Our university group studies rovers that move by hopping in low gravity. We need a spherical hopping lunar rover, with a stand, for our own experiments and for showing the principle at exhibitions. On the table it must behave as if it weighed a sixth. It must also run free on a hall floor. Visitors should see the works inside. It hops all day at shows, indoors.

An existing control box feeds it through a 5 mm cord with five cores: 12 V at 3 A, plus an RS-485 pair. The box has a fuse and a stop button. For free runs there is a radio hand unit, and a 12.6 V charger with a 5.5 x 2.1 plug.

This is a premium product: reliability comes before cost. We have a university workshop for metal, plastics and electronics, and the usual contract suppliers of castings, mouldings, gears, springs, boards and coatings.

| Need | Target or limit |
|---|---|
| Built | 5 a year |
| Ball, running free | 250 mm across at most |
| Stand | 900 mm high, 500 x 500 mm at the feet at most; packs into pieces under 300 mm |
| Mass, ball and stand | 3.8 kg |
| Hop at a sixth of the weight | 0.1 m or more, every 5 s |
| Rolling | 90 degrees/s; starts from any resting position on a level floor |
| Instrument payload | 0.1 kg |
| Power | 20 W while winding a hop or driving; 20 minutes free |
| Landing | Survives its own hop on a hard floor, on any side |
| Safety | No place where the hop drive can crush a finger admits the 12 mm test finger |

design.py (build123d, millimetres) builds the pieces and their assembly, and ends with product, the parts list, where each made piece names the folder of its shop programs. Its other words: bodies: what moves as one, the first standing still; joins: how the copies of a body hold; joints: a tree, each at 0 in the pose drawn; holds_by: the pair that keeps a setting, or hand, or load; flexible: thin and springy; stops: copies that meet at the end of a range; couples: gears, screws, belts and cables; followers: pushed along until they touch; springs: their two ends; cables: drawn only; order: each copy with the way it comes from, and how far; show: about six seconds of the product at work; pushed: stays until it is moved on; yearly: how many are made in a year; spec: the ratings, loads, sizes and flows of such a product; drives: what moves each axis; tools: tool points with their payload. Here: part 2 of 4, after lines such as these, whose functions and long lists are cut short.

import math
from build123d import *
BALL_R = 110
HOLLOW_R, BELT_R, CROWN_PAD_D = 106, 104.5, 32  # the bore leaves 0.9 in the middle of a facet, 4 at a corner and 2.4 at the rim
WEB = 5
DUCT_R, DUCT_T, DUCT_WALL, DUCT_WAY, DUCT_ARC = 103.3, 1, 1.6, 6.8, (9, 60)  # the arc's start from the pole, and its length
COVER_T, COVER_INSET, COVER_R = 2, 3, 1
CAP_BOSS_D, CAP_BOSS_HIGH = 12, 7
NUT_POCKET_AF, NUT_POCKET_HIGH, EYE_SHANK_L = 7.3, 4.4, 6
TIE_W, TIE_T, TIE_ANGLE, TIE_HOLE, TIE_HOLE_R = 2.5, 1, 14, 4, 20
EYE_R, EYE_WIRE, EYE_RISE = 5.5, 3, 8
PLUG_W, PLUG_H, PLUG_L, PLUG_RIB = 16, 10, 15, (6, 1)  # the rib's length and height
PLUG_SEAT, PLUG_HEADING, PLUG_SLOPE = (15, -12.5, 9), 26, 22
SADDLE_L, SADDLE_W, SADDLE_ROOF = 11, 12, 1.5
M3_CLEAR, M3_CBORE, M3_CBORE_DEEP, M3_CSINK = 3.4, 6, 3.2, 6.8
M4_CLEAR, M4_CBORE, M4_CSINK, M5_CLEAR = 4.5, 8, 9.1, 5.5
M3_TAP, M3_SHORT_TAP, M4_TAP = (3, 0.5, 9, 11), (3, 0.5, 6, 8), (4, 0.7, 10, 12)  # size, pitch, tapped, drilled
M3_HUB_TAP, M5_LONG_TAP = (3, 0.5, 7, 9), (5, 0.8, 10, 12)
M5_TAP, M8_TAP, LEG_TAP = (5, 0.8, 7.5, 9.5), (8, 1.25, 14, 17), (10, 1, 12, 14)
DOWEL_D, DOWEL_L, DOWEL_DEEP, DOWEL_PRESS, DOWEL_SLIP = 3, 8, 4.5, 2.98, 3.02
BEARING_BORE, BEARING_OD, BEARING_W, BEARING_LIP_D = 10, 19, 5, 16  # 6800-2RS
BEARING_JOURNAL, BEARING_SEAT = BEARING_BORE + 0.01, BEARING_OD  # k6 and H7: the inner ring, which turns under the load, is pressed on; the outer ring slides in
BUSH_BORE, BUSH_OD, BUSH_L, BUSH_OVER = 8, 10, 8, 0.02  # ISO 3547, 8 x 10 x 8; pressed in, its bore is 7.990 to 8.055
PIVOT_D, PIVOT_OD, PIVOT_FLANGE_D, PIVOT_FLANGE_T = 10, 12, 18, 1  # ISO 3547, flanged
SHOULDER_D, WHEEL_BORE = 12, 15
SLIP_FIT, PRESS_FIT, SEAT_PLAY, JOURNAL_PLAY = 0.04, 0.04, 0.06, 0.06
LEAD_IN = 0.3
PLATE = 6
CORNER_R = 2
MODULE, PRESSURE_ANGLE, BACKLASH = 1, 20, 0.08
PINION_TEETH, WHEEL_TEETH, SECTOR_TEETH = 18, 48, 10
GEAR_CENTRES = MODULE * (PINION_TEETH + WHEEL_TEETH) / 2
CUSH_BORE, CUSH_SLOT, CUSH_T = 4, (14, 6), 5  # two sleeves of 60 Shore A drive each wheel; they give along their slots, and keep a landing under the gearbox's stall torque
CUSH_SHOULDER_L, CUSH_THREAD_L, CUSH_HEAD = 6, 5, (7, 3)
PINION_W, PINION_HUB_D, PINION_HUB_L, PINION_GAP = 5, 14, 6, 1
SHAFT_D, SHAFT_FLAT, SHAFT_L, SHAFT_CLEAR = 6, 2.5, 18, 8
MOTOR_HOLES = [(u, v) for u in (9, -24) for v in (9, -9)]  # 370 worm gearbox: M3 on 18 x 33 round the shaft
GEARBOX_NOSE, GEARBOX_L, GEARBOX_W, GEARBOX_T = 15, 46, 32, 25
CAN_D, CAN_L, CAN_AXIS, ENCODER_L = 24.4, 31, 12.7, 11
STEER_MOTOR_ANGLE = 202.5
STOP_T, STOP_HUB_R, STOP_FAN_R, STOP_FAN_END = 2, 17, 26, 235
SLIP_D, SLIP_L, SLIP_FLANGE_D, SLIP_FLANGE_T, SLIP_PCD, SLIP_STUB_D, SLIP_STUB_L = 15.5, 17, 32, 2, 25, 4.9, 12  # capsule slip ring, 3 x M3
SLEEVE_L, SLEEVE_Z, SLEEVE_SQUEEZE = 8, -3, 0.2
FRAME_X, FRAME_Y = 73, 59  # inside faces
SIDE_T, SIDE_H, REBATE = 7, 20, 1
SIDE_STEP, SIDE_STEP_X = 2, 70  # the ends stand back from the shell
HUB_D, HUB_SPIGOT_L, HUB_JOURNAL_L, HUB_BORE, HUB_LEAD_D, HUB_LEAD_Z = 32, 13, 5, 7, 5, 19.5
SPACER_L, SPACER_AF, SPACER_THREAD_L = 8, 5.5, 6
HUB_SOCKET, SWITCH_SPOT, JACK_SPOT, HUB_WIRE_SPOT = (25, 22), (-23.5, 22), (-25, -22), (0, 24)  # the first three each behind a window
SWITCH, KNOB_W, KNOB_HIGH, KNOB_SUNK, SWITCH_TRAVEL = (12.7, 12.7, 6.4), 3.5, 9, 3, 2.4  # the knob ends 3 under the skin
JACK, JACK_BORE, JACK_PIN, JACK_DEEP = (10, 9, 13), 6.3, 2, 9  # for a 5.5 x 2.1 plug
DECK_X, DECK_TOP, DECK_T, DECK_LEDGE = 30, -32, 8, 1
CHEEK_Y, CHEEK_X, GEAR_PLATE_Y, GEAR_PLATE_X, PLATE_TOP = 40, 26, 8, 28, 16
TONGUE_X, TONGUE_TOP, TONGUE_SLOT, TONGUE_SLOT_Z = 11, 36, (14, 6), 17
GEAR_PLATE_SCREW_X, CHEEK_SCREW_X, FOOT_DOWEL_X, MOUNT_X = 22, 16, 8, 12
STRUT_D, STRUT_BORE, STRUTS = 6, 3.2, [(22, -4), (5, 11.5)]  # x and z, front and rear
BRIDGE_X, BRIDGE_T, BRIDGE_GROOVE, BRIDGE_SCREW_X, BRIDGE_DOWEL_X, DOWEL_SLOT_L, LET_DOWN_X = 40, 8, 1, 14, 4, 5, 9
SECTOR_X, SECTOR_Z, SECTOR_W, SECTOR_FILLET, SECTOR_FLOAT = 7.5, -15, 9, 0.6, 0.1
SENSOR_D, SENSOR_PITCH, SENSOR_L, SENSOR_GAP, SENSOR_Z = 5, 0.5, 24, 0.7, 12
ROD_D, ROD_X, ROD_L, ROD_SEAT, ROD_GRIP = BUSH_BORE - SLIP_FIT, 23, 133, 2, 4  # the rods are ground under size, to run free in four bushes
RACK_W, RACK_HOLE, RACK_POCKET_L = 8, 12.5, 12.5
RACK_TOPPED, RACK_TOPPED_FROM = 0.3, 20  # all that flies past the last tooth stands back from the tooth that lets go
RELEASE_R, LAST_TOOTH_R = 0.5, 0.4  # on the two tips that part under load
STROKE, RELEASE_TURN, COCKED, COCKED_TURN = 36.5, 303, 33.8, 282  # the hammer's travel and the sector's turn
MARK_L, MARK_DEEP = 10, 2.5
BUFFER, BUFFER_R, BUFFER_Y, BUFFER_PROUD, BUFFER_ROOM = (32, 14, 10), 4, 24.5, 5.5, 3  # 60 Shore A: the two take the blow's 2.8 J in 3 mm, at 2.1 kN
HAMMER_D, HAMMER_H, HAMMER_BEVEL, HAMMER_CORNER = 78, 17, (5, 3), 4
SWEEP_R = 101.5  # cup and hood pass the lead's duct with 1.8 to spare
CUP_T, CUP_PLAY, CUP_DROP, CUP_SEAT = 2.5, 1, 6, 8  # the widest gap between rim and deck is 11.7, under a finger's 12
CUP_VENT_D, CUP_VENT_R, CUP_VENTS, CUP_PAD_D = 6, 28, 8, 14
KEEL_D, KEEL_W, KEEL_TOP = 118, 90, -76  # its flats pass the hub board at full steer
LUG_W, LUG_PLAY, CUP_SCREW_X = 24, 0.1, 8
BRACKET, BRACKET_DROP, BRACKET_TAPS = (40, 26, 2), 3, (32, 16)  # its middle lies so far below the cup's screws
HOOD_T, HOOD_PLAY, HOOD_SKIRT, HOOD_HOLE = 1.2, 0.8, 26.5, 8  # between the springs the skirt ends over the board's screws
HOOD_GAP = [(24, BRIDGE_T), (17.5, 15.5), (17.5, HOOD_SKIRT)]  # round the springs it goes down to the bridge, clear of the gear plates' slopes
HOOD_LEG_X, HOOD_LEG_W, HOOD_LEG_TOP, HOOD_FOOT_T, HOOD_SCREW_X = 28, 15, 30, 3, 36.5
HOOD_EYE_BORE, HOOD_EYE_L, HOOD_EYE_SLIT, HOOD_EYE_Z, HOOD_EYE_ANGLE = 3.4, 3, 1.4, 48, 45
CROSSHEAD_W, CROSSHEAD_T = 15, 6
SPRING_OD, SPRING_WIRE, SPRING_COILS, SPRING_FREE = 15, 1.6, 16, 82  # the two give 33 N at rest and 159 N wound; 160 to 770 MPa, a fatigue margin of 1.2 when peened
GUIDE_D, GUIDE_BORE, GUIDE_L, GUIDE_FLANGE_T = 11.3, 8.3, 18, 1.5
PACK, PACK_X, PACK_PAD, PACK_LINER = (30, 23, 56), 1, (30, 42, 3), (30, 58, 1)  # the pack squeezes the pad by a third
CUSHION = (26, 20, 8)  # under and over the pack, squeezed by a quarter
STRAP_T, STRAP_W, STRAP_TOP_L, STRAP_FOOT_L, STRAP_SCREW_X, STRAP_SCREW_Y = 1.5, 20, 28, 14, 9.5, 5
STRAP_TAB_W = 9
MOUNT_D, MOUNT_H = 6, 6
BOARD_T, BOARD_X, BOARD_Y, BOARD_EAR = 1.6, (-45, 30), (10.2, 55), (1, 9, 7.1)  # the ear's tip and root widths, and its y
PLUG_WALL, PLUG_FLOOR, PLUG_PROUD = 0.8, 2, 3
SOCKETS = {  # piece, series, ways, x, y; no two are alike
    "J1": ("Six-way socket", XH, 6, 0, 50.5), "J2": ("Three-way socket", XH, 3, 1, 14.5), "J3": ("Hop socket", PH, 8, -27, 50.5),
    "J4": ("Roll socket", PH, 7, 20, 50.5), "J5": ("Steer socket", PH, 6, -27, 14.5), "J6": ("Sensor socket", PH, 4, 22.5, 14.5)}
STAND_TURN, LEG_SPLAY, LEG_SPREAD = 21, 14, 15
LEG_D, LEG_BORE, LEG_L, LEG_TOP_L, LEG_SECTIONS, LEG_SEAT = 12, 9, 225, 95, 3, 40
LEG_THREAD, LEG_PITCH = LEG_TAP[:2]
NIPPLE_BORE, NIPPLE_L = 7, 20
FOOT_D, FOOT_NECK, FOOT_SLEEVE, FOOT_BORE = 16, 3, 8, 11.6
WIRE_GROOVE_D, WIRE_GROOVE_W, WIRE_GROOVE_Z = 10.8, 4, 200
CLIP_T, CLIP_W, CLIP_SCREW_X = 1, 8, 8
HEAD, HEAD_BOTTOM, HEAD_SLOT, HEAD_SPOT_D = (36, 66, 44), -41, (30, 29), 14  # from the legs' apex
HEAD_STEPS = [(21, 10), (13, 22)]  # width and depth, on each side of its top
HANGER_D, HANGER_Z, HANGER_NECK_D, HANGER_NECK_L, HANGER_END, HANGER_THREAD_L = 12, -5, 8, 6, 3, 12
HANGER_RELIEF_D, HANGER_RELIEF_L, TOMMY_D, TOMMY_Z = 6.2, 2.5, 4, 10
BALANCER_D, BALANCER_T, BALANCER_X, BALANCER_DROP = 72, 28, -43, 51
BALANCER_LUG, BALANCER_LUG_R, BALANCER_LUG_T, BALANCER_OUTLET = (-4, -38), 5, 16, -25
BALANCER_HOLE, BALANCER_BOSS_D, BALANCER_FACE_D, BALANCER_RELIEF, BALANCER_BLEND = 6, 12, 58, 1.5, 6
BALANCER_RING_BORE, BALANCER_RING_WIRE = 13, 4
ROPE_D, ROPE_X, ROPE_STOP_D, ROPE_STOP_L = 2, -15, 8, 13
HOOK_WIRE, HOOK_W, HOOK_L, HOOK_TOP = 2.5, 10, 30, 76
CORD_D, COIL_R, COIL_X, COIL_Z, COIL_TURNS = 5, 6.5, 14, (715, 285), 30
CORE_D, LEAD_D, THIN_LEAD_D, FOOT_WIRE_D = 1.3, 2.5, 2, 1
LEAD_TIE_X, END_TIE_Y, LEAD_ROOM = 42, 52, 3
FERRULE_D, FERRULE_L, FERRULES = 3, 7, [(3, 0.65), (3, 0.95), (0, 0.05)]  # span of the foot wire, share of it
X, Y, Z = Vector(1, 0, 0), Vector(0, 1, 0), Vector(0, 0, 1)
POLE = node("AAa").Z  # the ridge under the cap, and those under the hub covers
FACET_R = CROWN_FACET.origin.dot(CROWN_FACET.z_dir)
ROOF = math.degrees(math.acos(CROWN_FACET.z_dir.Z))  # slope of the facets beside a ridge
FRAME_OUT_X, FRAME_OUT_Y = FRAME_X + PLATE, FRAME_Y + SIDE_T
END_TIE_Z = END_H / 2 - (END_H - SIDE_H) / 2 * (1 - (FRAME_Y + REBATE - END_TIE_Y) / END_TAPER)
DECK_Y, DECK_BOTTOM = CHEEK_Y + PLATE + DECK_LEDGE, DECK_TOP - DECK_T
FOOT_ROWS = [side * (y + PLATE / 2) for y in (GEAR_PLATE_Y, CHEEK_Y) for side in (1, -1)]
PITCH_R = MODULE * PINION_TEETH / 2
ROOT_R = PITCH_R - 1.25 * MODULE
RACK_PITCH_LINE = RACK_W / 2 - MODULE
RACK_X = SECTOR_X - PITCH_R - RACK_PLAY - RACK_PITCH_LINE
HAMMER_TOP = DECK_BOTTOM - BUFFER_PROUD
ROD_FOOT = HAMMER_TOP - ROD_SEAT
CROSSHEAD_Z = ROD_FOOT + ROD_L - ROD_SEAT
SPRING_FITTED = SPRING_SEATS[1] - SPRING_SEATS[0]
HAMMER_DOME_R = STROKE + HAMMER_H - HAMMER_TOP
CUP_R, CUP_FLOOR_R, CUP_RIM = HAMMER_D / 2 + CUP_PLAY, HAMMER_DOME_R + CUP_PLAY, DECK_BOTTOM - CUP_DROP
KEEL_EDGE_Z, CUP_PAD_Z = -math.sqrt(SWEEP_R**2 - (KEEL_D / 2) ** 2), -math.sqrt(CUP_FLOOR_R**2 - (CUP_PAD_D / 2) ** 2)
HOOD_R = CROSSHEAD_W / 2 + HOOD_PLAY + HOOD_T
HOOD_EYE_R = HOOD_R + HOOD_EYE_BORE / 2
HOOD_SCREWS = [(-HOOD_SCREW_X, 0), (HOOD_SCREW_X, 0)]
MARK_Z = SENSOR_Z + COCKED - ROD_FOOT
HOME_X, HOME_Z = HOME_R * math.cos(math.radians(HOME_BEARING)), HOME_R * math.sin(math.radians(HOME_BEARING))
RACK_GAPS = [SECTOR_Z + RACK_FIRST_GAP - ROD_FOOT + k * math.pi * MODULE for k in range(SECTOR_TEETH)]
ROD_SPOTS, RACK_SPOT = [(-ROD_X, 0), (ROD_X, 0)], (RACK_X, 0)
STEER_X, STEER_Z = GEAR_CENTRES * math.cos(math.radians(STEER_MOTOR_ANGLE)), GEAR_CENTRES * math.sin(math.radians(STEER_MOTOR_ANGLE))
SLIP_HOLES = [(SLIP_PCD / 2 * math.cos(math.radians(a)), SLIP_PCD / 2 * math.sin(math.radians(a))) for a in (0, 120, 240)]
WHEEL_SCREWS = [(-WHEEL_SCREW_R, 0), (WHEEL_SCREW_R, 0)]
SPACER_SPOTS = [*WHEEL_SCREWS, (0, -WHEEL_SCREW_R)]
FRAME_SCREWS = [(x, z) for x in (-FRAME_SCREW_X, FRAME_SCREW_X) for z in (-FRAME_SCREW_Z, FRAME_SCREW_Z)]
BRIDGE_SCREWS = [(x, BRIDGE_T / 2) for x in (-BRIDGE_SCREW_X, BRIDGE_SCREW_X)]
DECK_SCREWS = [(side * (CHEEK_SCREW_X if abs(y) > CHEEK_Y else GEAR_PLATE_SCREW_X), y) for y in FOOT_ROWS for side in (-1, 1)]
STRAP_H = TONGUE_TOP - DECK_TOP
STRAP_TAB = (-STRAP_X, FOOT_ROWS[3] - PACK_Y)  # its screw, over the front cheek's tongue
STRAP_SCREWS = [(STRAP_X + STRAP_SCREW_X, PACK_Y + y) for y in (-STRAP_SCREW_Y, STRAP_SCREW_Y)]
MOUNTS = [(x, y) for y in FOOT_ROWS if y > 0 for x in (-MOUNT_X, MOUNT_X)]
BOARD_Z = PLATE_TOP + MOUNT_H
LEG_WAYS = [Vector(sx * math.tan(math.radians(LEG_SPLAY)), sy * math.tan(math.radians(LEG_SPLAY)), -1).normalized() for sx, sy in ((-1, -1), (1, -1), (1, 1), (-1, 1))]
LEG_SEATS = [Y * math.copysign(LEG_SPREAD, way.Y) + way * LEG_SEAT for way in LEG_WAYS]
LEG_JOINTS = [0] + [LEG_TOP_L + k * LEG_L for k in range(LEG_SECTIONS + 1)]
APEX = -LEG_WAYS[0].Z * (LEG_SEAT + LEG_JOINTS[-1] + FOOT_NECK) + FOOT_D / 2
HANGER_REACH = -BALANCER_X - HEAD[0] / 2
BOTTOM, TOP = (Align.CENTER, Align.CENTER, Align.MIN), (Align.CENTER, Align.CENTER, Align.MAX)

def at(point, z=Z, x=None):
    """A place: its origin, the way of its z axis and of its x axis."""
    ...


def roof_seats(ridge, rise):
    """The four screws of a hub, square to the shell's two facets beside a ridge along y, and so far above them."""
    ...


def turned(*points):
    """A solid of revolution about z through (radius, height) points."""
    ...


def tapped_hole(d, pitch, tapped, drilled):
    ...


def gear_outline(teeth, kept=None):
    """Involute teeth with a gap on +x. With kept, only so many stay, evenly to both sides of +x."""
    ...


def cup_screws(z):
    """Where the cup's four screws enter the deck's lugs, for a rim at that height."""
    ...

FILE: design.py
def make_bridge():
    """Holds the upper bushes; the springs and the hood stand on it. A dowel on each side sets it in the gear plates.

    To work on a wound hammer, an M4 stud is screwed in through hood and crosshead: a sleeve and a nut on it take the springs' load and let them down.
    """
    with BuildPart() as bridge:
        with BuildSketch():
            RectangleRounded(2 * BRIDGE_X, 2 * (GEAR_PLATE_Y + BRIDGE_GROOVE), CORNER_R)
        extrude(amount=BRIDGE_T)
        with Locations(*ROD_SPOTS):
            Hole(BUSH_OD / 2)
        with Locations(RACK_SPOT):
            Hole(RACK_HOLE / 2)
        with Locations((LET_DOWN_X, 0)):
            Hole(4 / 2)
        with Locations(at((BRIDGE_DOWEL_X, 0, BRIDGE_T / 2), Y)):
            Hole(DOWEL_PRESS / 2)
        with Locations(*[at((x, 0, z), Y) for x, z in BRIDGE_SCREWS], *[Pos(spot) for spot in HOOD_SCREWS]):
            Hole(3 / 2)
    return bridge.part


def sector_profile(spare=0):
    """(radius, z) from a journal's end to the side of the teeth; spare is left on the journal for grinding."""
    journal, shoulder, end = BEARING_JOURNAL / 2 + spare, GEAR_PLATE_Y - SECTOR_FLOAT, GEAR_PLATE_Y + BEARING_W
    return [(journal - LEAD_IN - spare, end), (journal, end - LEAD_IN - spare), (journal, shoulder), (SHOULDER_D / 2, shoulder), (SHOULDER_D / 2, SECTOR_W / 2)]


def sector_outline():
    """The last tooth points along -y; its tip is rounded on the side that drives."""
    with BuildSketch() as outline:
        add(gear_outline(PINION_TEETH, SECTOR_TEETH))
        fillet(outline.vertices().sort_by_distance((MODULE, -PITCH_R - MODULE))[0], LAST_TOOTH_R)
    return outline.sketch


def make_sector_pinion():
    """Ten teeth wind the rack down; the bare side, with the set screw, lets it fly back."""
    with BuildPart() as pinion:
        with BuildSketch(Plane.XZ) as half:
            Polygon((0, 0), (0, GEAR_PLATE_Y + BEARING_W), *sector_profile(), (ROOT_R - 0.5, SECTOR_W / 2), (ROOT_R - 0.5, 0), align=None)
            fillet(half.vertices().sort_by_distance(sector_profile()[-1])[0], SECTOR_FILLET)
        revolve(axis=Axis.Z)
        mirror(about=Plane.XY)
        extrude(sector_outline(), amount=SECTOR_W / 2, both=True)
        Hole(SHAFT_D / 2)
        with Locations(at((0, 0, 0), -X)):
            Cylinder(4 / 2, PITCH_R, align=BOTTOM, mode=Mode.SUBTRACT)
    return pinion.part


ROD_TAPS = [at((0, 0, 0), -Z), at((0, 0, ROD_L), Z)]


def make_rack():
    """The two lowest gaps are one, so that the sector's first tooth finds its way in however the buffers settle; the tooth under the top gap lets go.

    The notch in its side comes before the sensor when the hammer is cocked.
    """
    half = lambda deep: math.pi * MODULE / 4 + BACKLASH / 2 - deep * math.tan(math.radians(PRESSURE_ANGLE))
    with BuildPart() as rack:
        with BuildSketch(Plane.XZ) as side:
            Rectangle(RACK_W, ROD_L, align=(Align.CENTER, Align.MIN))
            with Locations(*[(RACK_PITCH_LINE, z) for z in RACK_GAPS]):
                Polygon(*[(-deep, up * half(deep)) for deep, up in ((1.25 * MODULE, 1), (1.25 * MODULE, -1), (-MODULE, -1), (-MODULE, 1))], align=None, mode=Mode.SUBTRACT)
            with Locations((RACK_W / 2, RACK_GAPS[0])):
                Rectangle(2.25 * MODULE, math.pi * MODULE, align=(Align.MAX, Align.MIN), mode=Mode.SUBTRACT)
            with Locations((RACK_W / 2, RACK_TOPPED_FROM)):
                Rectangle(RACK_TOPPED, RACK_GAPS[-2] - RACK_TOPPED_FROM, align=(Align.MAX, Align.MIN), mode=Mode.SUBTRACT)
            fillet(side.vertices().sort_by_distance((RACK_W / 2, RACK_GAPS[-1] - half(-MODULE)))[0], RELEASE_R)
        extrude(amount=RACK_W / 2, both=True)
        with Locations((0, RACK_W / 2, MARK_Z)):
            Box(RACK_W, MARK_DEEP, MARK_L, align=(Align.CENTER, Align.MAX, Align.MIN), mode=Mode.SUBTRACT)
        with Locations(*ROD_TAPS):
            add(tapped_hole(*M4_TAP), mode=Mode.SUBTRACT)
    return rack.part


def make_guide_rod():
    with BuildPart() as rod:
        Cylinder(ROD_D / 2, ROD_L, align=BOTTOM)
        chamfer(rod.edges().filter_by(GeomType.CIRCLE), LEAD_IN)
        with Locations(*ROD_TAPS):
            add(tapped_hole(*M4_TAP), mode=Mode.SUBTRACT)
    return rod.part


def rod_pockets():
    """Seats for the ends of the two rods and the rack."""
    with BuildSketch() as pockets:
        with Locations(*ROD_SPOTS):
            Circle((ROD_D + SEAT_PLAY) / 2)
        with Locations(RACK_SPOT):
            RectangleRounded(RACK_W + SEAT_PLAY, RACK_POCKET_L, 2.2)
    return pockets.sketch


def wound_outline(grown):
    """(radius, z) of the wound hammer's apex, and of both ends of its rim's round, so far outside its surface."""
    centre = Vector(HAMMER_D / 2 - HAMMER_CORNER, -math.sqrt((HAMMER_DOME_R - HAMMER_CORNER) ** 2 - (HAMMER_D / 2 - HAMMER_CORNER) ** 2))
    return [(0, -HAMMER_DOME_R - grown), tuple(centre.normalized() * (HAMMER_DOME_R + grown))[:2], (HAMMER_D / 2 + grown, centre.Y)]


HAMMER_DOME = [(r, z + STROKE - HAMMER_TOP) for r, z in wound_outline(0)]


def make_hammer():
    """The flying mass, and the pendulum's bob. z = 0 strikes the buffers; wound down, the dome has the ball's centre."""
    r, (apex, edge, rim) = HAMMER_D / 2, HAMMER_DOME
    with BuildPart() as hammer:
        with BuildSketch(Plane.XZ):
            with BuildLine():
                Polyline(apex, (0, 0), (r - HAMMER_BEVEL[0], 0), (r, -HAMMER_BEVEL[1]), rim)
                TangentArc(rim, edge, tangent=(0, -1))
                TangentArc(apex, edge, tangent=(1, 0))
            make_face()
        revolve(axis=Axis.Z)
        extrude(rod_pockets(), amount=-ROD_SEAT, mode=Mode.SUBTRACT)
        with Locations(*[at((x, y, -HAMMER_H), -Z) for x, y in [*ROD_SPOTS, RACK_SPOT]]):
            CounterBoreHole(M4_CLEAR / 2, M4_CBORE / 2, HAMMER_H - ROD_SEAT - ROD_GRIP)
    return hammer.part


def cup_profiles():
    """(radius, z) inside, from the rim to the floor's flat pad, and outside, from the rim to the keel's edge."""
    _, edge, rim = wound_outline(CUP_PLAY)
    return ([(CUP_R, CUP_RIM), rim, edge, (CUP_PAD_D / 2, CUP_PAD_Z)],
            [(CUP_R + CUP_T - LEAD_IN, CUP_RIM), (CUP_R + CUP_T, CUP_RIM - LEAD_IN), (CUP_R + CUP_T, KEEL_TOP), (KEEL_D / 2, KEEL_TOP), (KEEL_D / 2, KEEL_EDGE_Z)])


def make_hammer_cup():
    """Guard round the hammer's whole stroke, in one piece with the pendulum's keel. The vents let the air by; z = 0 is the ball's centre."""
    (mouth, rim, edge, pad), outside = cup_profiles()
    with BuildPart() as cup:
        with BuildSketch(Plane.XZ):
            with BuildLine():
                Polyline(rim, mouth, *outside)
                TangentArc((0, -SWEEP_R), outside[-1], tangent=(1, 0))
                Polyline((0, -SWEEP_R), (0, CUP_PAD_Z), pad)
                RadiusArc(pad, edge, -CUP_FLOOR_R)
                TangentArc(rim, edge, tangent=(0, -1))
            make_face()
        revolve(axis=Axis.Z)
        Box(KEEL_W, 2 * KEEL_D, 2 * BALL_R, mode=Mode.INTERSECT)
        with Locations((0, 0), *PolarLocations(CUP_VENT_R, CUP_VENTS)):
            Hole(CUP_VENT_D / 2, BALL_R)
        with Locations(*cup_screws(CUP_RIM)):
            Hole(3 / 2, 2 * PLATE)
    return cup.part


def make_instrument_bracket():
    """Seat for an instrument behind the deck, under the cup's two rear screws. z = 0 lies on the deck's lug, and y runs down from those screws."""
    with BuildPart() as bracket:
        with BuildSketch():
            with Locations((0, BRACKET_DROP)):
                RectangleRounded(*BRACKET[:2], CORNER_R)
        extrude(amount=BRACKET[2])
        with Locations(*[(x, 0, BRACKET[2]) for x in (-CUP_SCREW_X, CUP_SCREW_X)]):
            CounterSinkHole(M3_CLEAR / 2, M3_CSINK / 2, counter_sink_angle=90)
        with Locations(*[(sx * BRACKET_TAPS[0] / 2, BRACKET_DROP + sy * BRACKET_TAPS[1] / 2) for sx in (-1, 1) for sy in (-1, 1)]):
            Hole(3 / 2)
    return bracket.part


def make_crosshead():
    """The springs push on z = 0. The plain hole is for the stud that lets the hammer down."""
    with BuildPart() as head:
        with BuildSketch():
            SlotCenterToCenter(2 * ROD_X, CROSSHEAD_W)
        extrude(amount=CROSSHEAD_T)
        extrude(rod_pockets(), amount=ROD_SEAT, mode=Mode.SUBTRACT)
        with Locations(*[(x, y, CROSSHEAD_T) for x, y in [*ROD_SPOTS, RACK_SPOT]]):
            CounterSinkHole(M4_CLEAR / 2, M4_CSINK / 2, counter_sink_angle=90)
        with Locations((LET_DOWN_X, 0)):
            Hole(M4_CLEAR / 2)
    return head.part


def hood_eyes(side):
    """The two eyes at one end of the hood, front first: x points outward, z along the lead."""
    outs = [(X * side).rotate(Axis.Z, side * angle) for angle in (-HOOD_EYE_ANGLE, HOOD_EYE_ANGLE)]
    return [at(Vector(side * ROD_X, 0, HOOD_EYE_Z) + out * HOOD_EYE_R, out.cross(Z), out) for out in outs]


def make_hood():
    """Shuts in the springs and the crosshead's whole way. Two leads go round its ends in slit eyes, clear of the let-down stud; z = 0 is the ball's centre."""
    eyes = hood_eyes(-1) + hood_eyes(1)
    with BuildPart() as way:
        with BuildSketch():
            SlotCenterToCenter(2 * ROD_X, 2 * (HOOD_R - HOOD_T))
        extrude(amount=SWEEP_R)
        Sphere(SWEEP_R - HOOD_T, rotation=(90, 0, -90), mode=Mode.INTERSECT)
    with BuildPart() as hood:
        with BuildSketch(Plane.XY.offset(BRIDGE_T)):
            SlotCenterToCenter(2 * ROD_X, 2 * HOOD_R)
        extrude(amount=SWEEP_R)
        Sphere(SWEEP_R, rotation=(90, 0, -90), mode=Mode.INTERSECT)
        with BuildSketch(Plane.XZ):
            Polygon(*HOOD_GAP, *[(-x, z) for x, z in reversed(HOOD_GAP)], align=None)
        extrude(amount=2 * HOOD_R, both=True, mode=Mode.SUBTRACT)
        with BuildSketch(Plane.XZ):
            back, sole = ROD_X + HOOD_R + HOOD_T / 2, BRIDGE_T + HOOD_FOOT_T
            Polygon((HOOD_LEG_X, BRIDGE_T), (BRIDGE_X, BRIDGE_T), (BRIDGE_X, sole), (back, sole), (back, HOOD_LEG_TOP), (HOOD_LEG_X, HOOD_LEG_TOP), align=None)
            mirror(about=Plane.YZ)
        extrude(amount=HOOD_LEG_W / 2, both=True)
        with Locations(*eyes):
            Cylinder(HOOD_EYE_BORE / 2 + HOOD_T, HOOD_EYE_L)
            Hole(HOOD_EYE_BORE / 2 - 0.1, HOOD_EYE_L)
            Box(HOOD_EYE_BORE, HOOD_EYE_SLIT, HOOD_EYE_L, align=(Align.MIN, Align.CENTER, Align.CENTER), mode=Mode.SUBTRACT)
        add(way.part, mode=Mode.SUBTRACT)
        with Locations((LET_DOWN_X, 0)):
            Hole(HOOD_HOLE / 2, BALL_R)
        with Locations(*HOOD_SCREWS):
            Hole(M3_CLEAR / 2, HOOD_LEG_TOP)
    return hood.part


def make_hop_spring():
    with BuildPart() as spring:
        Cylinder(SPRING_OD / 2, SPRING_FITTED, align=BOTTOM)
        Hole(SPRING_OD / 2 - SPRING_WIRE)
    return spring.part


def guide_profile():
    """(radius, z) from the nose to the flange's rim."""
    r = GUIDE_D / 2
    return [(r - 2 * LEAD_IN, GUIDE_L), (r, GUIDE_L - 4 * LEAD_IN), (r, GUIDE_FLANGE_T), (SPRING_OD / 2, GUIDE_FLANGE_T)]


def make_spring_guide():
    """Seats one end of a spring, and keeps its coils off the rod."""
    return turned((GUIDE_BORE / 2, 0), (GUIDE_BORE / 2, GUIDE_L), *guide_profile(), (SPRING_OD / 2, 0))


def make_buffer():
    with BuildPart() as pad:
        with BuildSketch():
            RectangleRounded(*BUFFER[:2], BUFFER_R)
        extrude(amount=BUFFER[2])
    return pad.part


def make_pack_pad():
    """Self-adhesive foam between the pack and the screw heads of the front gear plate."""
    with BuildPart() as pad:
        with BuildSketch():
            RectangleRounded(*PACK_PAD[:2], CORNER_R)
        extrude(amount=PACK_PAD[2])
    return pad.part


def make_pack_liner():
    """Hard sheet on the front cheek: it shuts the pivot's bore and the windows off from the cells."""
    with BuildPart() as liner:
        with BuildSketch():
            RectangleRounded(*PACK_LINER[:2], CORNER_R)
        extrude(amount=PACK_LINER[2])
    return liner.part


def make_pack_cushion():
    """Self-adhesive foam that takes the blow and the landing for the cells."""
    with BuildPart() as cushion:
        with BuildSketch():
            RectangleRounded(*CUSHION[:2], CORNER_R)
        extrude(amount=CUSHION[2])
    return cushion.part


def strap_tab():
    """About its screw, from the strap's top out over the cheek."""
    with BuildSketch() as tab:
        Circle(STRAP_TAB_W / 2)
        Rectangle(STRAP_TAB_W, -STRAP_TAB[1], align=(Align.CENTER, Align.MIN))
        Circle(M3_CLEAR / 2, mode=Mode.SUBTRACT)
    return tab.sketch


def make_pack_strap():
    """A folded Z: the foot on the deck, the web up the pack's side at x = 0, the top over it and screwed to the front cheek."""
    t, high = STRAP_T, STRAP_H
    with BuildPart() as strap:
        with BuildSketch(Plane.XZ) as section:
            Polygon((0, 0), (STRAP_FOOT_L, 0), (STRAP_FOOT_L, t), (t, t), (t, high + t), (-STRAP_TOP_L, high + t), (-STRAP_TOP_L, high), (0, high), align=None)
            for corner, r in (((0, 0), 2 * t), ((t, t), t), ((t, high + t), 2 * t), ((0, high), t)):
                fillet(section.vertices().sort_by_distance(corner)[0], r)
        extrude(amount=STRAP_W / 2, both=True)
        extrude(Pos(*STRAP_TAB, high) * strap_tab(), amount=t)
        with Locations(*[(STRAP_SCREW_X, y) for y in (-STRAP_SCREW_Y, STRAP_SCREW_Y)]):
            Hole(M3_CLEAR / 2)
    return strap.part


def board_outline():
    """Corners of the board; the edge toward the springs has an ear at each mount."""
    (x0, x1), (y0, y1), (tip, root, y) = BOARD_X, BOARD_Y, BOARD_EAR
    ears = [(x + dx, level) for x in (-MOUNT_X, MOUNT_X) for dx, level in ((-root / 2, y0), (-tip / 2, y), (tip / 2, y), (root / 2, y0))]
    return [(x0, y0), *ears, (x1, y0), (x1, y1), (x0, y1)]


def make_control_board():
    with BuildPart() as board:
        with BuildSketch():
            Polygon(*board_outline(), align=None)
            with Locations(*MOUNTS):
                Circle(3.2 / 2, mode=Mode.SUBTRACT)
        extrude(amount=BOARD_T)
    return board.part


# ---------------------------------------------------------------- stand
def leg_tube(length, tapped=True):
    """Screws onto a nipple in the piece above until z = 0 meets it; the far end is tapped for the next."""
    with BuildPart() as tube:
        add(ring(LEG_BORE, LEG_D, length, LEAD_IN))
        with Locations(at((0, 0, 0), -Z), *[Pos(0, 0, length)] * tapped):
            Cylinder(LEG_THREAD / 2, LEG_TAP[2], align=TOP, mode=Mode.SUBTRACT)
    return tube.part


def make_bottom_section():
    """The groove keeps the foot wire from riding up the splayed leg."""
    with BuildPart() as tube:
        add(leg_tube(LEG_L, tapped=False))
        with Locations((0, 0, WIRE_GROOVE_Z - WIRE_GROOVE_W / 2)):
            add(ring(WIRE_GROOVE_D, 2 * LEG_D, WIRE_GROOVE_W), mode=Mode.SUBTRACT)
    return tube.part


def make_leg_section():
    return leg_tube(LEG_L)


def make_top_section():
    return leg_tube(LEG_TOP_L)


HEAD_LEG_TAPS = [at(seat, way, way.cross(Z)) for seat, way in zip(LEG_SEATS, LEG_WAYS)]
HEAD_HANGER_TAP = at((-HEAD[0] / 2, 0, HANGER_Z), -X)
HEAD_CLIP = at((HEAD[0] / 2, 0, HANGER_Z), X, Y)
HEAD_CLIP_TAP = HEAD_CLIP * Pos(CLIP_SCREW_X, 0)


def head_block():
    with BuildPart() as block:
        with BuildSketch(Plane.XY.offset(HEAD_BOTTOM)):
            RectangleRounded(*HEAD[:2], 2 * CORNER_R)
        extrude(amount=HEAD[2])
    return block.part


def make_stand_head():
    """A saddle over the balancer, with a spot face and a thread for each leg."""
    with BuildPart() as head:
        add(head_block())
        with Locations((0, 0, HEAD_BOTTOM)):
            Box(HEAD[0], *HEAD_SLOT, align=BOTTOM, mode=Mode.SUBTRACT)
        with Locations(*[(0, side * HEAD[1] / 2, HEAD_BOTTOM + HEAD[2]) for side in (-1, 1)]):
            for wide, deep in HEAD_STEPS:
                Box(HEAD[0], 2 * wide, deep, align=TOP, mode=Mode.SUBTRACT)
        with Locations(*HEAD_LEG_TAPS):
            Cylinder(HEAD_SPOT_D / 2, HEAD_SPOT_D, align=BOTTOM, mode=Mode.SUBTRACT)
            add(tapped_hole(*LEG_TAP), mode=Mode.SUBTRACT)
        with Locations(HEAD_HANGER_TAP):
            add(tapped_hole(*M8_TAP), mode=Mode.SUBTRACT)
        with Locations(HEAD_CLIP_TAP):
            add(tapped_hole(*M3_SHORT_TAP), mode=Mode.SUBTRACT)
    return head.part


HANGER_KEEPER = Pos(0, 0, HANGER_REACH + HANGER_NECK_L / 2 + HANGER_END)


def make_hanger_pin():
    """Screws into the head up to z = 0; the balancer's ring lies in its neck, behind a washer that it can't pass."""
    r, neck, relief = HANGER_D / 2, HANGER_NECK_D / 2, HANGER_RELIEF_D / 2
    near, far = HANGER_REACH - HANGER_NECK_L / 2, HANGER_REACH + HANGER_NECK_L / 2
    with BuildPart() as pin:
        add(turned((0, -HANGER_THREAD_L), (relief, -HANGER_THREAD_L), (4, 4 - relief - HANGER_THREAD_L), (4, -HANGER_RELIEF_L), (relief, -HANGER_RELIEF_L), (relief, 0), (r, 0), (r, near),
                   (neck, near), (neck, far), (r, far), (r, far + HANGER_END - 0.5), (r - 0.5, far + HANGER_END), (0, far + HANGER_END)))
        with Locations(at((0, 0, TOMMY_Z), X)):  # for a tommy bar
            Hole(TOMMY_D / 2)
        with Locations(HANGER_KEEPER):
            add(tapped_hole(*M5_LONG_TAP), mode=Mode.SUBTRACT)
    return pin.part


# ---------------------------------------------------------------- bought parts
def hex_socket(af, top, deep):
    with BuildPart() as socket:
        with BuildSketch(Plane.XY.offset(top)):
            RegularPolygon(af / 2, 6, major_radius=False)
        extrude(amount=-deep)
    return socket.part


def screw(d, length, head, af, deep):
    """A shank from z = 0 down, under a head through (radius, z) points."""
    with BuildPart() as part:
        add(turned((0, -length), (0.39 * d, -length), (d / 2, 0.12 * d - length), *head, (0, head[-1][1])))
        add(hex_socket(af, head[-1][1], deep), mode=Mode.SUBTRACT)
    return part.part


def make_cap_screw(d, length):
    r = {3: 2.75, 4: 3.5}[d]
    return screw(d, length, [(d / 2, 0), (r, 0), (r, 0.9 * d), (0.9 * r, d)], {3: 2.5, 4: 3}[d], 0.55 * d)


def make_button_screw(length):
    return screw(3, length, [(1.5, 0), (2.85, 0), (2.85, 0.25), (2.6, 0.66), (2, 1.25), (1.2, 1.65)], 2, 1)


def make_large_button_screw(length):
    return screw(5, length, [(2.5, 0), (4.75, 0), (4.75, 0.41), (4.3, 1.1), (3.3, 2.1), (1.9, 2.75)], 3, 1.6)


def make_countersunk_screw(d, length):
    return screw(d, length, [(d / 2, -0.62 * d), (1.12 * d, 0)], {3: 2, 4: 2.5}[d], 0.43 * d)


def make_shoulder_screw():
    """Its shoulder stands on z = 0."""
    r, head, top = CUSH_BORE / 2, CUSH_HEAD[0] / 2, CUSH_SHOULDER_L + CUSH_HEAD[1]
    return screw(3, CUSH_THREAD_L, [(3 / 2, 0), (r, 0), (r, CUSH_SHOULDER_L), (head, CUSH_SHOULDER_L), (head, top - LEAD_IN), (head - LEAD_IN, top)], 2, 2)


def make_set_screw(d, length):
    return screw(d, length, [(d / 2, 0)], d / 2, 0.39 * length)


def make_nut(d, af, high):
    with BuildPart() as nut:
        with BuildSketch():
            RegularPolygon(af / 2, 6, major_radius=False)
            Circle(d / 2, mode=Mode.SUBTRACT)
        extrude(amount=high)
    return nut.part


def ring(bore, outside, wide, edge=0):
    with BuildPart() as part:
        Cylinder(outside / 2, wide, align=BOTTOM)
        if edge:
            chamfer(part.edges().filter_by(GeomType.CIRCLE), edge)
        if bore:
            Hole(bore / 2)
    return part.part


def make_dowel():
    return ring(0, DOWEL_D, DOWEL_L, LEAD_IN)


def make_bearing_outer():
    return ring(13.4, BEARING_OD, BEARING_W, LEAD_IN)


def make_bearing_inner():
    return ring(BEARING_BORE, 12.9, BEARING_W)


def make_bush():
    """Sold a little over its nominal size, to be pressed into a reamed hole."""
    return ring(BUSH_BORE + BUSH_OVER, BUSH_OD + PRESS_FIT, BUSH_L, LEAD_IN)


def make_flanged_bush(length):
    """Its flange stands on z = 0, and takes the thrust: 16 MPa in a landing, against the 80 that it bears."""
    r, end = (PIVOT_OD + PRESS_FIT) / 2, PIVOT_FLANGE_T - length
    return turned((PIVOT_D / 2, end), (r - LEAD_IN, end), (r, end + LEAD_IN), (r, 0), (PIVOT_FLANGE_D / 2, 0), (PIVOT_FLANGE_D / 2, PIVOT_FLANGE_T), (PIVOT_D / 2, PIVOT_FLANGE_T))

CAN_END = GEARBOX_NOSE - GEARBOX_L - CAN_L


def make_gearmotor():
    """370 worm gearmotor with encoder: the shaft leaves along +z from the mounting face, the motor lies along -x."""
    with BuildPart() as motor:
        with BuildSketch(Plane.XY.offset(-2)):
            with Locations((GEARBOX_NOSE - GEARBOX_L / 2, 0)):
                RectangleRounded(GEARBOX_L, GEARBOX_W, 3)
        extrude(amount=2 - GEARBOX_T)
        fillet(motor.faces().sort_by(Axis.Z)[0].edges(), 1.5)
        with Locations(*MOTOR_HOLES):
            Cylinder(3.5, 2, align=TOP)
        with Locations(at((CAN_END, 0, -CAN_AXIS), X)):
            add(ring(0, CAN_D, CAN_L + 2, 1))
            Cylinder(5, 2, align=TOP)
            with Locations((0, 0, -2)):
                Cylinder(12, 1.5, align=TOP)
                Cylinder(6, ENCODER_L - 4, align=TOP)
        with Locations((CAN_END - ENCODER_L, 9, -CAN_AXIS)):  # its six-way socket
            Box(ENCODER_L - 3, 4.5, 13, align=(Align.MIN, Align.CENTER, Align.CENTER))
        Cylinder(SHAFT_D / 2 + 0.05, 20, align=TOP, mode=Mode.SUBTRACT)
        with Locations(*MOTOR_HOLES):
            Cylinder(3 / 2, 8, align=TOP, mode=Mode.SUBTRACT)
    return motor.part


def make_motor_shaft():
    """The flat looks along +x."""
    with BuildPart() as shaft:
        with Locations((0, 0, -19.9)):
            add(ring(0, SHAFT_D - 0.02, SHAFT_L + 19.9, LEAD_IN))
        with Locations((SHAFT_FLAT, 0, 1)):
            Box(SHAFT_D, SHAFT_D, SHAFT_L, align=(Align.MIN, Align.CENTER, Align.MIN), mode=Mode.SUBTRACT)
    return shaft.part


def make_slip_ring():
    """The flange lies on z = 0, the capsule below it."""
    with BuildPart() as capsule:
        Cylinder(SLIP_FLANGE_D / 2, SLIP_FLANGE_T, align=TOP)
        with Locations(*SLIP_HOLES):
            Hole(3.2 / 2)
        Cylinder(SLIP_D / 2, SLIP_L, align=TOP)
        Cylinder(SLIP_STUB_D / 2 + 0.15, SLIP_L - 2, align=TOP, mode=Mode.SUBTRACT)
    return capsule.part


def make_slip_ring_rotor():
    with BuildPart() as rotor:
        with Locations((0, 0, 2.1 - SLIP_L)):
            add(ring(0, SLIP_STUB_D, SLIP_L - 2.1 + SLIP_STUB_L, LEAD_IN))
    return rotor.part


def make_drive_sleeve():
    """Turns the slip ring's rotor, and lets it find its own centre in the hub."""
    return ring(SLIP_STUB_D - SLEEVE_SQUEEZE, HUB_BORE + SLEEVE_SQUEEZE, SLEEVE_L, LEAD_IN)


def make_hub_spacer():
    with BuildPart() as spacer:
        with BuildSketch():
            RegularPolygon(SPACER_AF / 2, 6, major_radius=False)
        extrude(amount=SPACER_L)
        Cylinder(3 / 2, SPACER_THREAD_L, align=TOP)
        with Locations((0, 0, SPACER_L)):
            Cylinder(3 / 2, SPACER_THREAD_L, align=TOP, mode=Mode.SUBTRACT)
    return spacer.part


def make_grommet():
    """Lines the hub's cable hole; its flange stands on z = 0."""
    return turned((1.9, -9), (HUB_LEAD_D / 2, -9), (HUB_LEAD_D / 2 + 0.1, -8), (HUB_LEAD_D / 2 + 0.1, 0), (3.5, 0), (3.5, 1), (1.9, 1))


def make_tooth_sensor():
    return ring(0, SENSOR_D, SENSOR_L, LEAD_IN)


def make_pack():
    with BuildPart() as pack:
        Box(*PACK, align=BOTTOM)
        fillet(pack.edges(), 2)
    return pack.part


def make_rubber_mount():
    with BuildPart() as mount:
        add(ring(0, MOUNT_D, MOUNT_H, LEAD_IN))
        Cylinder(3 / 2, 4.5, align=TOP)
        with Locations((0, 0, MOUNT_H)):
            Cylinder(3 / 2, 5, align=TOP, mode=Mode.SUBTRACT)
    return mount.part


def make_board_plug(series, ways, grip=PRESS_FIT):
    """A JST housing as it stands in its header, on a board at z = 0."""
    pitch, wide, high = series
    with BuildPart() as housing:
        with Locations((0, 0, PLUG_FLOOR)):
            Box(pitch * (ways + 1) - 2 * PLUG_WALL, wide - 2 * PLUG_WALL + grip, high - PLUG_FLOOR, align=BOTTOM)
    return housing.part


def make_socket(series, ways, plugged=True):
    """A JST header, with its lead's plug in it or empty."""
    pitch, wide, high = series
    with BuildPart() as socket:
        Box(pitch * (ways + 1), wide, high - PLUG_PROUD, align=BOTTOM)
        add(make_board_plug(series, ways, grip=0), mode=Mode.ADD if plugged else Mode.SUBTRACT)
    return socket.part


def make_power_switch():
    """On a board at z = 0; its knob slides along x."""
    with BuildPart() as case:
        Box(*SWITCH, align=BOTTOM)
        with Locations((0, 0, SWITCH[2])):
            Box(KNOB_W + SWITCH_TRAVEL, KNOB_W + 2 * SEAT_PLAY, KNOB_SUNK, align=TOP, mode=Mode.SUBTRACT)
    return case.part


def make_switch_knob():
    with BuildPart() as knob:
        Box(KNOB_W, KNOB_W, KNOB_SUNK + KNOB_HIGH, align=BOTTOM)
        chamfer(knob.faces().sort_by(Axis.Z)[-1].edges(), LEAD_IN)
    return knob.part


def make_charging_socket():
    """On a board at z = 0; the plug goes in from +z."""
    with BuildPart() as jack:
        Box(*JACK, align=BOTTOM)
        with BuildSketch(Plane.XY.offset(JACK[2])):
            Circle(JACK_BORE / 2)
            Circle(JACK_PIN / 2, mode=Mode.SUBTRACT)
        extrude(amount=-JACK_DEEP, mode=Mode.SUBTRACT)
    return jack.part


def make_receptacle():
    """Eight-way wire-to-wire housing, lying on z = 0 along x; the plug goes in from +x."""
    with BuildPart() as housing:
        Box(PLUG_L, PLUG_W, PLUG_H, align=BOTTOM)
        fillet(housing.edges().filter_by(Axis.X), 0.8)
        with Locations((PLUG_L / 2, 0, PLUG_H / 2)):
            Box(12, PLUG_W - 2, PLUG_H - 2, mode=Mode.SUBTRACT)
        with Locations((PLUG_L / 2 - 2, 0, PLUG_H)):  # barb for the plug's latch
            Box(2, 3, 1, align=BOTTOM)
    return housing.part


def make_plug():
    """In the receptacle's coordinates, with its latch over the barb."""
    with BuildPart() as housing:
        with Locations((PLUG_L, 0, 0)):
            Box(PLUG_L, PLUG_W, PLUG_H, align=BOTTOM)
        with Locations(((PLUG_L + PLUG_RIB[0]) / 2, 0, -PLUG_RIB[1])):
            Box(PLUG_RIB[0], PLUG_W + 2 * PLUG_RIB[1], PLUG_H + PLUG_RIB[1], align=BOTTOM)
        fillet(housing.edges().filter_by(Axis.X), 0.8)
        with Locations((PLUG_L / 2, 0, PLUG_H / 2)):
            Box(12, PLUG_W - 2, PLUG_H - 2)
        with BuildSketch(Plane.XZ):
            with Locations((PLUG_L / 2, PLUG_H)):
                Polygon((-5, 2.4), (-5, 1.4), (-4, 0.5), (-3, 0.5), (-3, 1.2), (4, 1.2), (4, 0), (6, 0), (6, 1.6), (12, 2.4), (12, 3.4), (5, 2.4), align=None)
        extrude(amount=2, both=True)
    return housing.part


def cable_tie(inside, head):
    """A closed band round a section in the xz plane, with its head at that point."""
    with BuildPart() as tie:
        with BuildSketch(Plane.XZ):
            loop = Polygon(*inside, align=None)
            offset(amount=TIE_T)
            with Locations(head):
                Rectangle(4, 3, align=(Align.CENTER, Align.MIN))
            add(loop, mode=Mode.SUBTRACT)
        extrude(amount=TIE_W / 2, both=True)
    return tie.part


def make_cap_tie():
    """Through cap and crown, under an ear of the duct where there is one, and round the web of the nearest window."""
    return cable_tie([(21.6, -4.1), (28, -6.5), (37, -9.4), (40.7, -10), (42.3, -8.5), (41.9, -7.9), (26, 1.1), (21.6, 2.7)], (23.5, 2))


def make_duct_tie():
    """Round the duct's end and the web that it lies under."""
    w, web = DUCT_WAY / 2 + DUCT_WALL, FACET_R + 1
    return cable_tie([(-w, DUCT_R), (w, DUCT_R), (w, HOLLOW_R), (WEB / 2, web), (-WEB / 2, web), (-w, HOLLOW_R)], (w + 2, DUCT_R))


def make_plug_tie():
    w, low = PLUG_W / 2, -SADDLE_ROOF
    return cable_tie([(-w, 0), (-SADDLE_W / 2, low), (SADDLE_W / 2, low), (w, 0), (w, PLUG_H), (-w, PLUG_H)], (4 - w, PLUG_H))


def make_lead_tie():
    """Round the rear side bar and the lead on its outer face."""
    high, out = SIDE_H / 2, SIDE_T + LEAD_ROOM
    return cable_tie([(0, -high), (SIDE_T, -high), (out, -LEAD_ROOM / 2), (out, LEAD_ROOM / 2), (SIDE_T, high), (0, high)], (SIDE_T / 2, high))


def make_end_tie():
    """Round an end bar and the lead on its upper edge."""
    w, top = PLATE / 2, END_TIE_Z + LEAD_ROOM
    return cable_tie([(-w, -END_TIE_Z), (w, -END_TIE_Z), (w, END_TIE_Z), (LEAD_ROOM / 2, top), (-LEAD_ROOM / 2, top), (-w, END_TIE_Z)], (0, top))


def make_eye_bolt():
    """M4, its ring in the yz plane."""
    with BuildPart() as bolt:
        Cylinder(2, EYE_SHANK_L, align=TOP)
        Cone(4.5, 3, EYE_RISE - EYE_R, align=BOTTOM)
        with Locations(at((0, 0, EYE_RISE), X)):
            Torus(EYE_R, EYE_WIRE / 2)
    return bolt.part


def make_snap_hook():
    """Snap hook, swivel, thimble and ferrule at the rope's end. z = 0 is the inside of the hook's bow."""
    r = HOOK_WIRE / 2
    with BuildPart() as hook:
        with BuildLine(Plane.XZ) as bow:
            Line((HOOK_W / 2, HOOK_W / 2 - r), (HOOK_W / 2, HOOK_L - HOOK_W / 2 - r))
            CenterArc((0, HOOK_L - HOOK_W / 2 - r), HOOK_W / 2, 0, 180)
            Line((-HOOK_W / 2, HOOK_L - HOOK_W / 2 - r), (-HOOK_W / 2, HOOK_W / 2 - r))
            CenterArc((0, HOOK_W / 2 - r), HOOK_W / 2, 180, 180)
        with BuildSketch(Plane.XY.offset(HOOK_W / 2 - r)):
            with Locations((HOOK_W / 2, 0)):
                Circle(r)
        sweep(path=bow.wire())
        with Locations((0, 0, HOOK_L - 3)):
            add(ring(0, 6, 9, 1))
        with Locations(at((0, 0, HOOK_L + 10), Y)):
            Torus(5, r)
        with Locations((0, 0, HOOK_L + 14.5)):
            Cone(2, 3, 8, align=BOTTOM)
        with Locations((0, 0, HOOK_L + 22)):
            add(ring(0, 6.5, HOOK_TOP - HOOK_L - 22, 1))
    return hook.part


def make_rope_stop():
    return ring(ROPE_D, ROPE_STOP_D, ROPE_STOP_L, 1)


CASE_SCREW = at((BALANCER_LUG[0], -BALANCER_LUG_T / 2, BALANCER_LUG[1]), -Y)


def make_balancer():
    """The drum's axis lies along y; the rope leaves downward on the +x side."""
    r, t = BALANCER_D / 2, BALANCER_T / 2
    hole, boss, face, sunk = BALANCER_HOLE / 2, BALANCER_BOSS_D / 2, BALANCER_FACE_D / 2, t - BALANCER_RELIEF
    with BuildPart() as case:
        with BuildSketch() as half:  # a seam between the two shells, a bead round each face and a boss at the spindle
            Polygon((hole, 0), (r - LEAD_IN, 0), (r, LEAD_IN), (r, 5), (r - 1.5, 6.5), (r - 2.5, t), (face + BALANCER_RELIEF, t), (face, sunk), (boss, sunk), (boss - 0.5, t), (hole, t), align=None)
            fillet(half.vertices().filter_by(lambda v: v.Y > 1 and v.X > face - 1), BALANCER_RELIEF)
            fillet(half.vertices().filter_by(lambda v: v.Y > sunk + 1 and v.X < boss), BALANCER_RELIEF / 2)
        revolve(axis=Axis.Y)
        mirror(about=Plane.XZ)
        with BuildSketch(Plane.XZ) as lug:
            Circle(r - 3)
            with Locations(BALANCER_LUG):
                SlotCenterPoint(-Vector(BALANCER_LUG) / 8, (0, 0), 2 * BALANCER_LUG_R)
            fillet(lug.vertices().filter_by(lambda v: v.Y < 0 and Vector(v).length < r), BALANCER_BLEND)
            Circle(hole, mode=Mode.SUBTRACT)
        extrude(amount=BALANCER_LUG_T / 2, both=True)
        with BuildSketch(Plane.XZ):
            with Locations((ROPE_X - BALANCER_X, BALANCER_OUTLET + 8)):
                RectangleRounded(8, 16, 2)
            with Locations((0, r + 2)):
                RectangleRounded(10, 14, 2)
        extrude(amount=5, both=True)
        with Locations(at((0, 0, BALANCER_DROP), X)):
            Torus((BALANCER_RING_BORE + BALANCER_RING_WIRE) / 2, BALANCER_RING_WIRE / 2)
        with Locations(CASE_SCREW):
            Cylinder(3 / 2, 9, align=TOP, mode=Mode.SUBTRACT)
    return case.part


def make_leg_nipple():
    """Threaded from end to end; z = 0 is its middle."""
    with BuildPart() as nipple:
        with Locations((0, 0, -NIPPLE_L / 2)):
            add(ring(NIPPLE_BORE, LEG_THREAD, NIPPLE_L, LEG_PITCH / 2))
    return nipple.part


def make_foot():
    """Rubber end cap, pushed over the leg until z = 0 meets its end."""
    with BuildPart() as foot:
        with Locations((0, 0, FOOT_NECK)):
            Cylinder(FOOT_D / 2, FOOT_NECK + FOOT_SLEEVE, align=TOP)
            Sphere(FOOT_D / 2, arc_size1=0, align=BOTTOM)
        Cylinder(FOOT_BORE / 2, FOOT_SLEEVE, align=TOP, mode=Mode.SUBTRACT)
    return foot.part


def make_wire_ferrule():
    return ring(FOOT_WIRE_D, FERRULE_D, FERRULE_L, LEAD_IN)


def make_cord_clip():
    """P-clip on z = 0; the cord runs through it along y."""
    with BuildPart() as clip:
        with BuildSketch(Plane.XZ):
            Rectangle(CLIP_SCREW_X + CLIP_W / 2, 2 * CLIP_T, align=Align.MIN)
            with Locations((0, CORD_D / 2 + CLIP_T)):
                Circle(CORD_D / 2 + CLIP_T)
                Circle(CORD_D / 2, mode=Mode.SUBTRACT)
        extrude(amount=CLIP_W / 2, both=True)
        with Locations((CLIP_SCREW_X, 0)):
            Hole(M3_CLEAR / 2)
    return clip.part


# ---------------------------------------------------------------- places, in the ball's own frame
HUB_PLACES = [at(X * side * FRAME_OUT_X, X * side, Y * side) for side in (1, -1)]
COVER_PLACES = [place * Pos(0, 0, POLE - FRAME_OUT_X) for place in HUB_PLACES]
END_PLACES = [place * Pos(0, 0, -PLATE) for place in HUB_PLACES]
SIDE_PLACES = [at(Y * side * FRAME_OUT_Y, -Y * side, X * side) for side in (-1, 1)]
CHEEK_PLACES = [at(Y * side * CHEEK_Y, Y * side, -X * side) for side in (-1, 1)]
GEAR_PLATE_PLACES = [at(Y * side * (GEAR_PLATE_Y + PLATE), -Y * side, X * side) for side in (-1, 1)]
DECK_PLACE = Pos(0, 0, DECK_BOTTOM)
BRACKET_PLACE = at((0, DECK_Y, CUP_RIM - CUP_SEAT / 2), Y, X)
HALVES = [Rot(0, 0, 0), Rot(180, 0, 0)]
PLUG_ON_CAP = Pos(PLUG_SEAT) * Rot(0, 0, PLUG_HEADING) * Rot(0, -PLUG_SLOPE, 0)
CAP_PLACE = Pos(0, 0, POLE)
PLUG_PLACE = CAP_PLACE * PLUG_ON_CAP
ROLL_MOTOR = END_PLACES[0] * Pos(GEAR_CENTRES, 0, 0)
STEER_MOTOR = CHEEK_PLACES[0] * Pos(STEER_X, STEER_Z, 0) * Rot(0, 0, -90)
HOP_MOTOR = GEAR_PLATE_PLACES[1] * Pos(SECTOR_X, SECTOR_Z, 0)
# Each pinion has a tooth in the gap of its wheel that faces it.
SHAFT_PLACES = [ROLL_MOTOR * Rot(0, 0, 180 / PINION_TEETH), STEER_MOTOR * Rot(0, 0, STEER_MOTOR_ANGLE + 90 + 180 / PINION_TEETH)]
PINION_PLACES = [place * Pos(0, 0, PLATE + PINION_GAP + PINION_HUB_L) for place in SHAFT_PLACES]
WHEEL_PLACES = [HUB_PLACES[0] * Pos(0, 0, HUB_SPIGOT_L) * Rot(180, 0, 0), SIDE_PLACES[0] * Pos(0, 0, SIDE_T)]
SECTOR_PLACE = HOP_MOTOR * Pos(0, 0, GEAR_PLATE_Y + PLATE)
BEARING_PLACES = [place * Pos(0, 0, PLATE - BEARING_W + SECTOR_FLOAT) for place in (GEAR_PLATE_PLACES[0] * Pos(-SECTOR_X, SECTOR_Z), HOP_MOTOR)]
STRUT_PLACES = [at((x, side * (GEAR_PLATE_Y + PLATE), z), Y * side) for side, (x, z) in zip((-1, 1), STRUTS)]
SENSOR_PLACES = [at((RACK_X, RACK_W / 2 + SENSOR_GAP, SENSOR_Z), Y), at((HOME_X, FRAME_Y - STOP_T - SENSOR_GAP, HOME_Z), -Y)]  # on the rack, and on the stop plate
SENSOR_NUTS = [at((RACK_X, GEAR_PLATE_Y + PLATE, SENSOR_Z), Y), at((HOME_X, CHEEK_Y + PLATE, HOME_Z), Y)]
STOP_PLACE = SIDE_PLACES[1] * Pos(0, 0, SIDE_T)
BRIDGE_DOWELS = [at((BRIDGE_DOWEL_X, side * (GEAR_PLATE_Y + BRIDGE_GROOVE - DOWEL_DEEP), BRIDGE_T / 2), Y * side) for side in (-1, 1)]
HUB_BOARD_PLACE = HUB_PLACES[1] * Pos(0, 0, HUB_SPIGOT_L - SPACER_L - BOARD_T)
HUB_SOCKET_PLACE, SWITCH_PLACE, JACK_PLACE = (HUB_BOARD_PLACE * Pos(x, y, BOARD_T) for x, y in (HUB_SOCKET, SWITCH_SPOT, JACK_SPOT))
KNOB_PLACE = SWITCH_PLACE * Pos(-SWITCH_TRAVEL / 2, 0, SWITCH[2] - KNOB_SUNK)  # off, for the cord
SOCKET_PLACES = {name: Pos(x, y, BOARD_Z + BOARD_T) for name, (*_, x, y) in SOCKETS.items()}


def on(place, spots, z=0, flip=False):
    """Screw seats at those spots of a placed piece; flip turns the heads to its -z side."""
    return [place * Pos(x, y, z) * Rot(180 * flip, 0, 0) for x, y in spots]


# Screws of each size, by what they hold.
SCREWS = {
    "Button screw long": {
        "roll motor": on(ROLL_MOTOR, MOTOR_HOLES, PLATE), "steer motor": on(STEER_MOTOR, MOTOR_HOLES, PLATE), "hop motor": on(HOP_MOTOR, MOTOR_HOLES, PLATE),
        "front side bar": on(SIDE_PLACES[0], FRAME_SCREWS, SIDE_STEP, flip=True), "rear side bar": on(SIDE_PLACES[1], FRAME_SCREWS, SIDE_STEP, flip=True)},
    "Button screw medium": {"front of cup": cup_screws(CUP_RIM)[:2], "hood": on(Pos(), HOOD_SCREWS, BRIDGE_T + HOOD_FOOT_T)},
    "Shoulder screw": {name: on(place, WHEEL_SCREWS) for name, place in zip(("roll wheel", "steer wheel"), WHEEL_PLACES)},
    "Button screw short": {
        "slip ring": on(END_PLACES[1], SLIP_HOLES, -SLIP_FLANGE_T, flip=True), "strap": [*on(Pos(), STRAP_SCREWS, DECK_TOP + STRAP_T), Pos(0, FOOT_ROWS[3], TONGUE_TOP + STRAP_T)],
        "board": on(Pos(), MOUNTS, BOARD_Z + BOARD_T), "stop plate": on(STOP_PLACE, WHEEL_SCREWS, STOP_T), "hub board": on(HUB_BOARD_PLACE, SPACER_SPOTS, flip=True)},
    "Deck screw": {"gear plates": on(DECK_PLACE, DECK_SCREWS[:4], M3_CBORE_DEEP, flip=True), "cheeks": on(DECK_PLACE, DECK_SCREWS[4:], M3_CBORE_DEEP, flip=True)},
    "Bridge screw": {name: on(place, BRIDGE_SCREWS, M3_CBORE_DEEP, flip=True) for name, place in zip(("front", "rear"), GEAR_PLATE_PLACES)},
    "Rod screw": {"hammer": on(Pos(), [*ROD_SPOTS, RACK_SPOT], ROD_FOOT - ROD_GRIP, flip=True)},
    "Crosshead screw": {"crosshead": on(Pos(), [*ROD_SPOTS, RACK_SPOT], CROSSHEAD_Z + CROSSHEAD_T)},
    "Cover screw": {**{name: [place * seat for seat in roof_seats(0, COVER_T)] for name, place in zip(("drive", "idle"), COVER_PLACES)},
                    "bracket": [place * Pos(0, 0, BRACKET[2]) for place in cup_screws(CUP_RIM)[2:]]},  # these two hold the back of the cup as well
}
seats = lambda piece: [place for places in SCREWS[piece].values() for place in places]

# ---------------------------------------------------------------- places on the table
BALL = Pos(0, 0, FACET_R) * Rot(0, ROOF, 0)  # it lies on a facet beside its bottom ridge
EYE_PLACE = CAP_PLACE * Pos(0, 0, CAP_BOSS_HIGH)
HOOK_PLACE = Pos((BALL * EYE_PLACE * Pos(0, 0, EYE_RISE + EYE_R)).position - Z * (EYE_WIRE / 2 + 0.03))
STAND = Pos(HOOK_PLACE.position.X, 0, APEX) * Rot(0, 0, STAND_TURN) * Pos(-ROPE_X, 0, 0)  # at the legs' apex
LEG_PLACES = [STAND * place for place in HEAD_LEG_TAPS]
BALANCER_PLACE = STAND * Pos(BALANCER_X, 0, HANGER_Z - (BALANCER_RING_BORE - HANGER_NECK_D) / 2 - BALANCER_DROP)
LEG_PLUG_PLACE = at((LEG_PLACES[3] * Pos(0, 0, 585)).position + (STAND.x_axis.direction * -22), STAND.y_axis.direction * -1, Z)


def helix(r, heights, start=0, hand=1, per_turn=6):
    return [(r * math.cos(a := math.radians(start + hand * 360 * k / per_turn)), r * math.sin(a), z) for k, z in enumerate(heights)]


def wire_turn(k):
    """The foot wire's turn and a quarter in the groove of a leg, with the points at which it comes and goes."""
    coil = helix((WIRE_GROOVE_D + FOOT_WIRE_D) / 2 + 0.3, [LEG_JOINTS[-2] + WIRE_GROOVE_Z + 0.15 * (n - 5) for n in range(11)], -45, -1, 8)
    turn = [(HEAD_LEG_TAPS[k % 4] * Pos(p)).position for p in coil]
    lead_in, lead_out = (Vector(0, -7, 0).rotate(Axis.Z, 90 * n) for n in (k, k + 1))
    return [turn[0] - lead_in, *turn, turn[-1] + lead_out]


def on_span(span, share):
    """A place on the taut wire from one leg to the next."""
    a, b = wire_turn(span)[-1], wire_turn(span + 1)[0]
    return at(a + (b - a) * share, b - a)


def foot_wire():
    """Once round the four legs, through its ferrules."""
    points = [p for k in range(4) for p in [*wire_turn(k), *[on_span(*spot).position for spot in FERRULES if spot[0] == k]]]
    return [tuple(p) for p in [*points[1:], *points[:2]]]
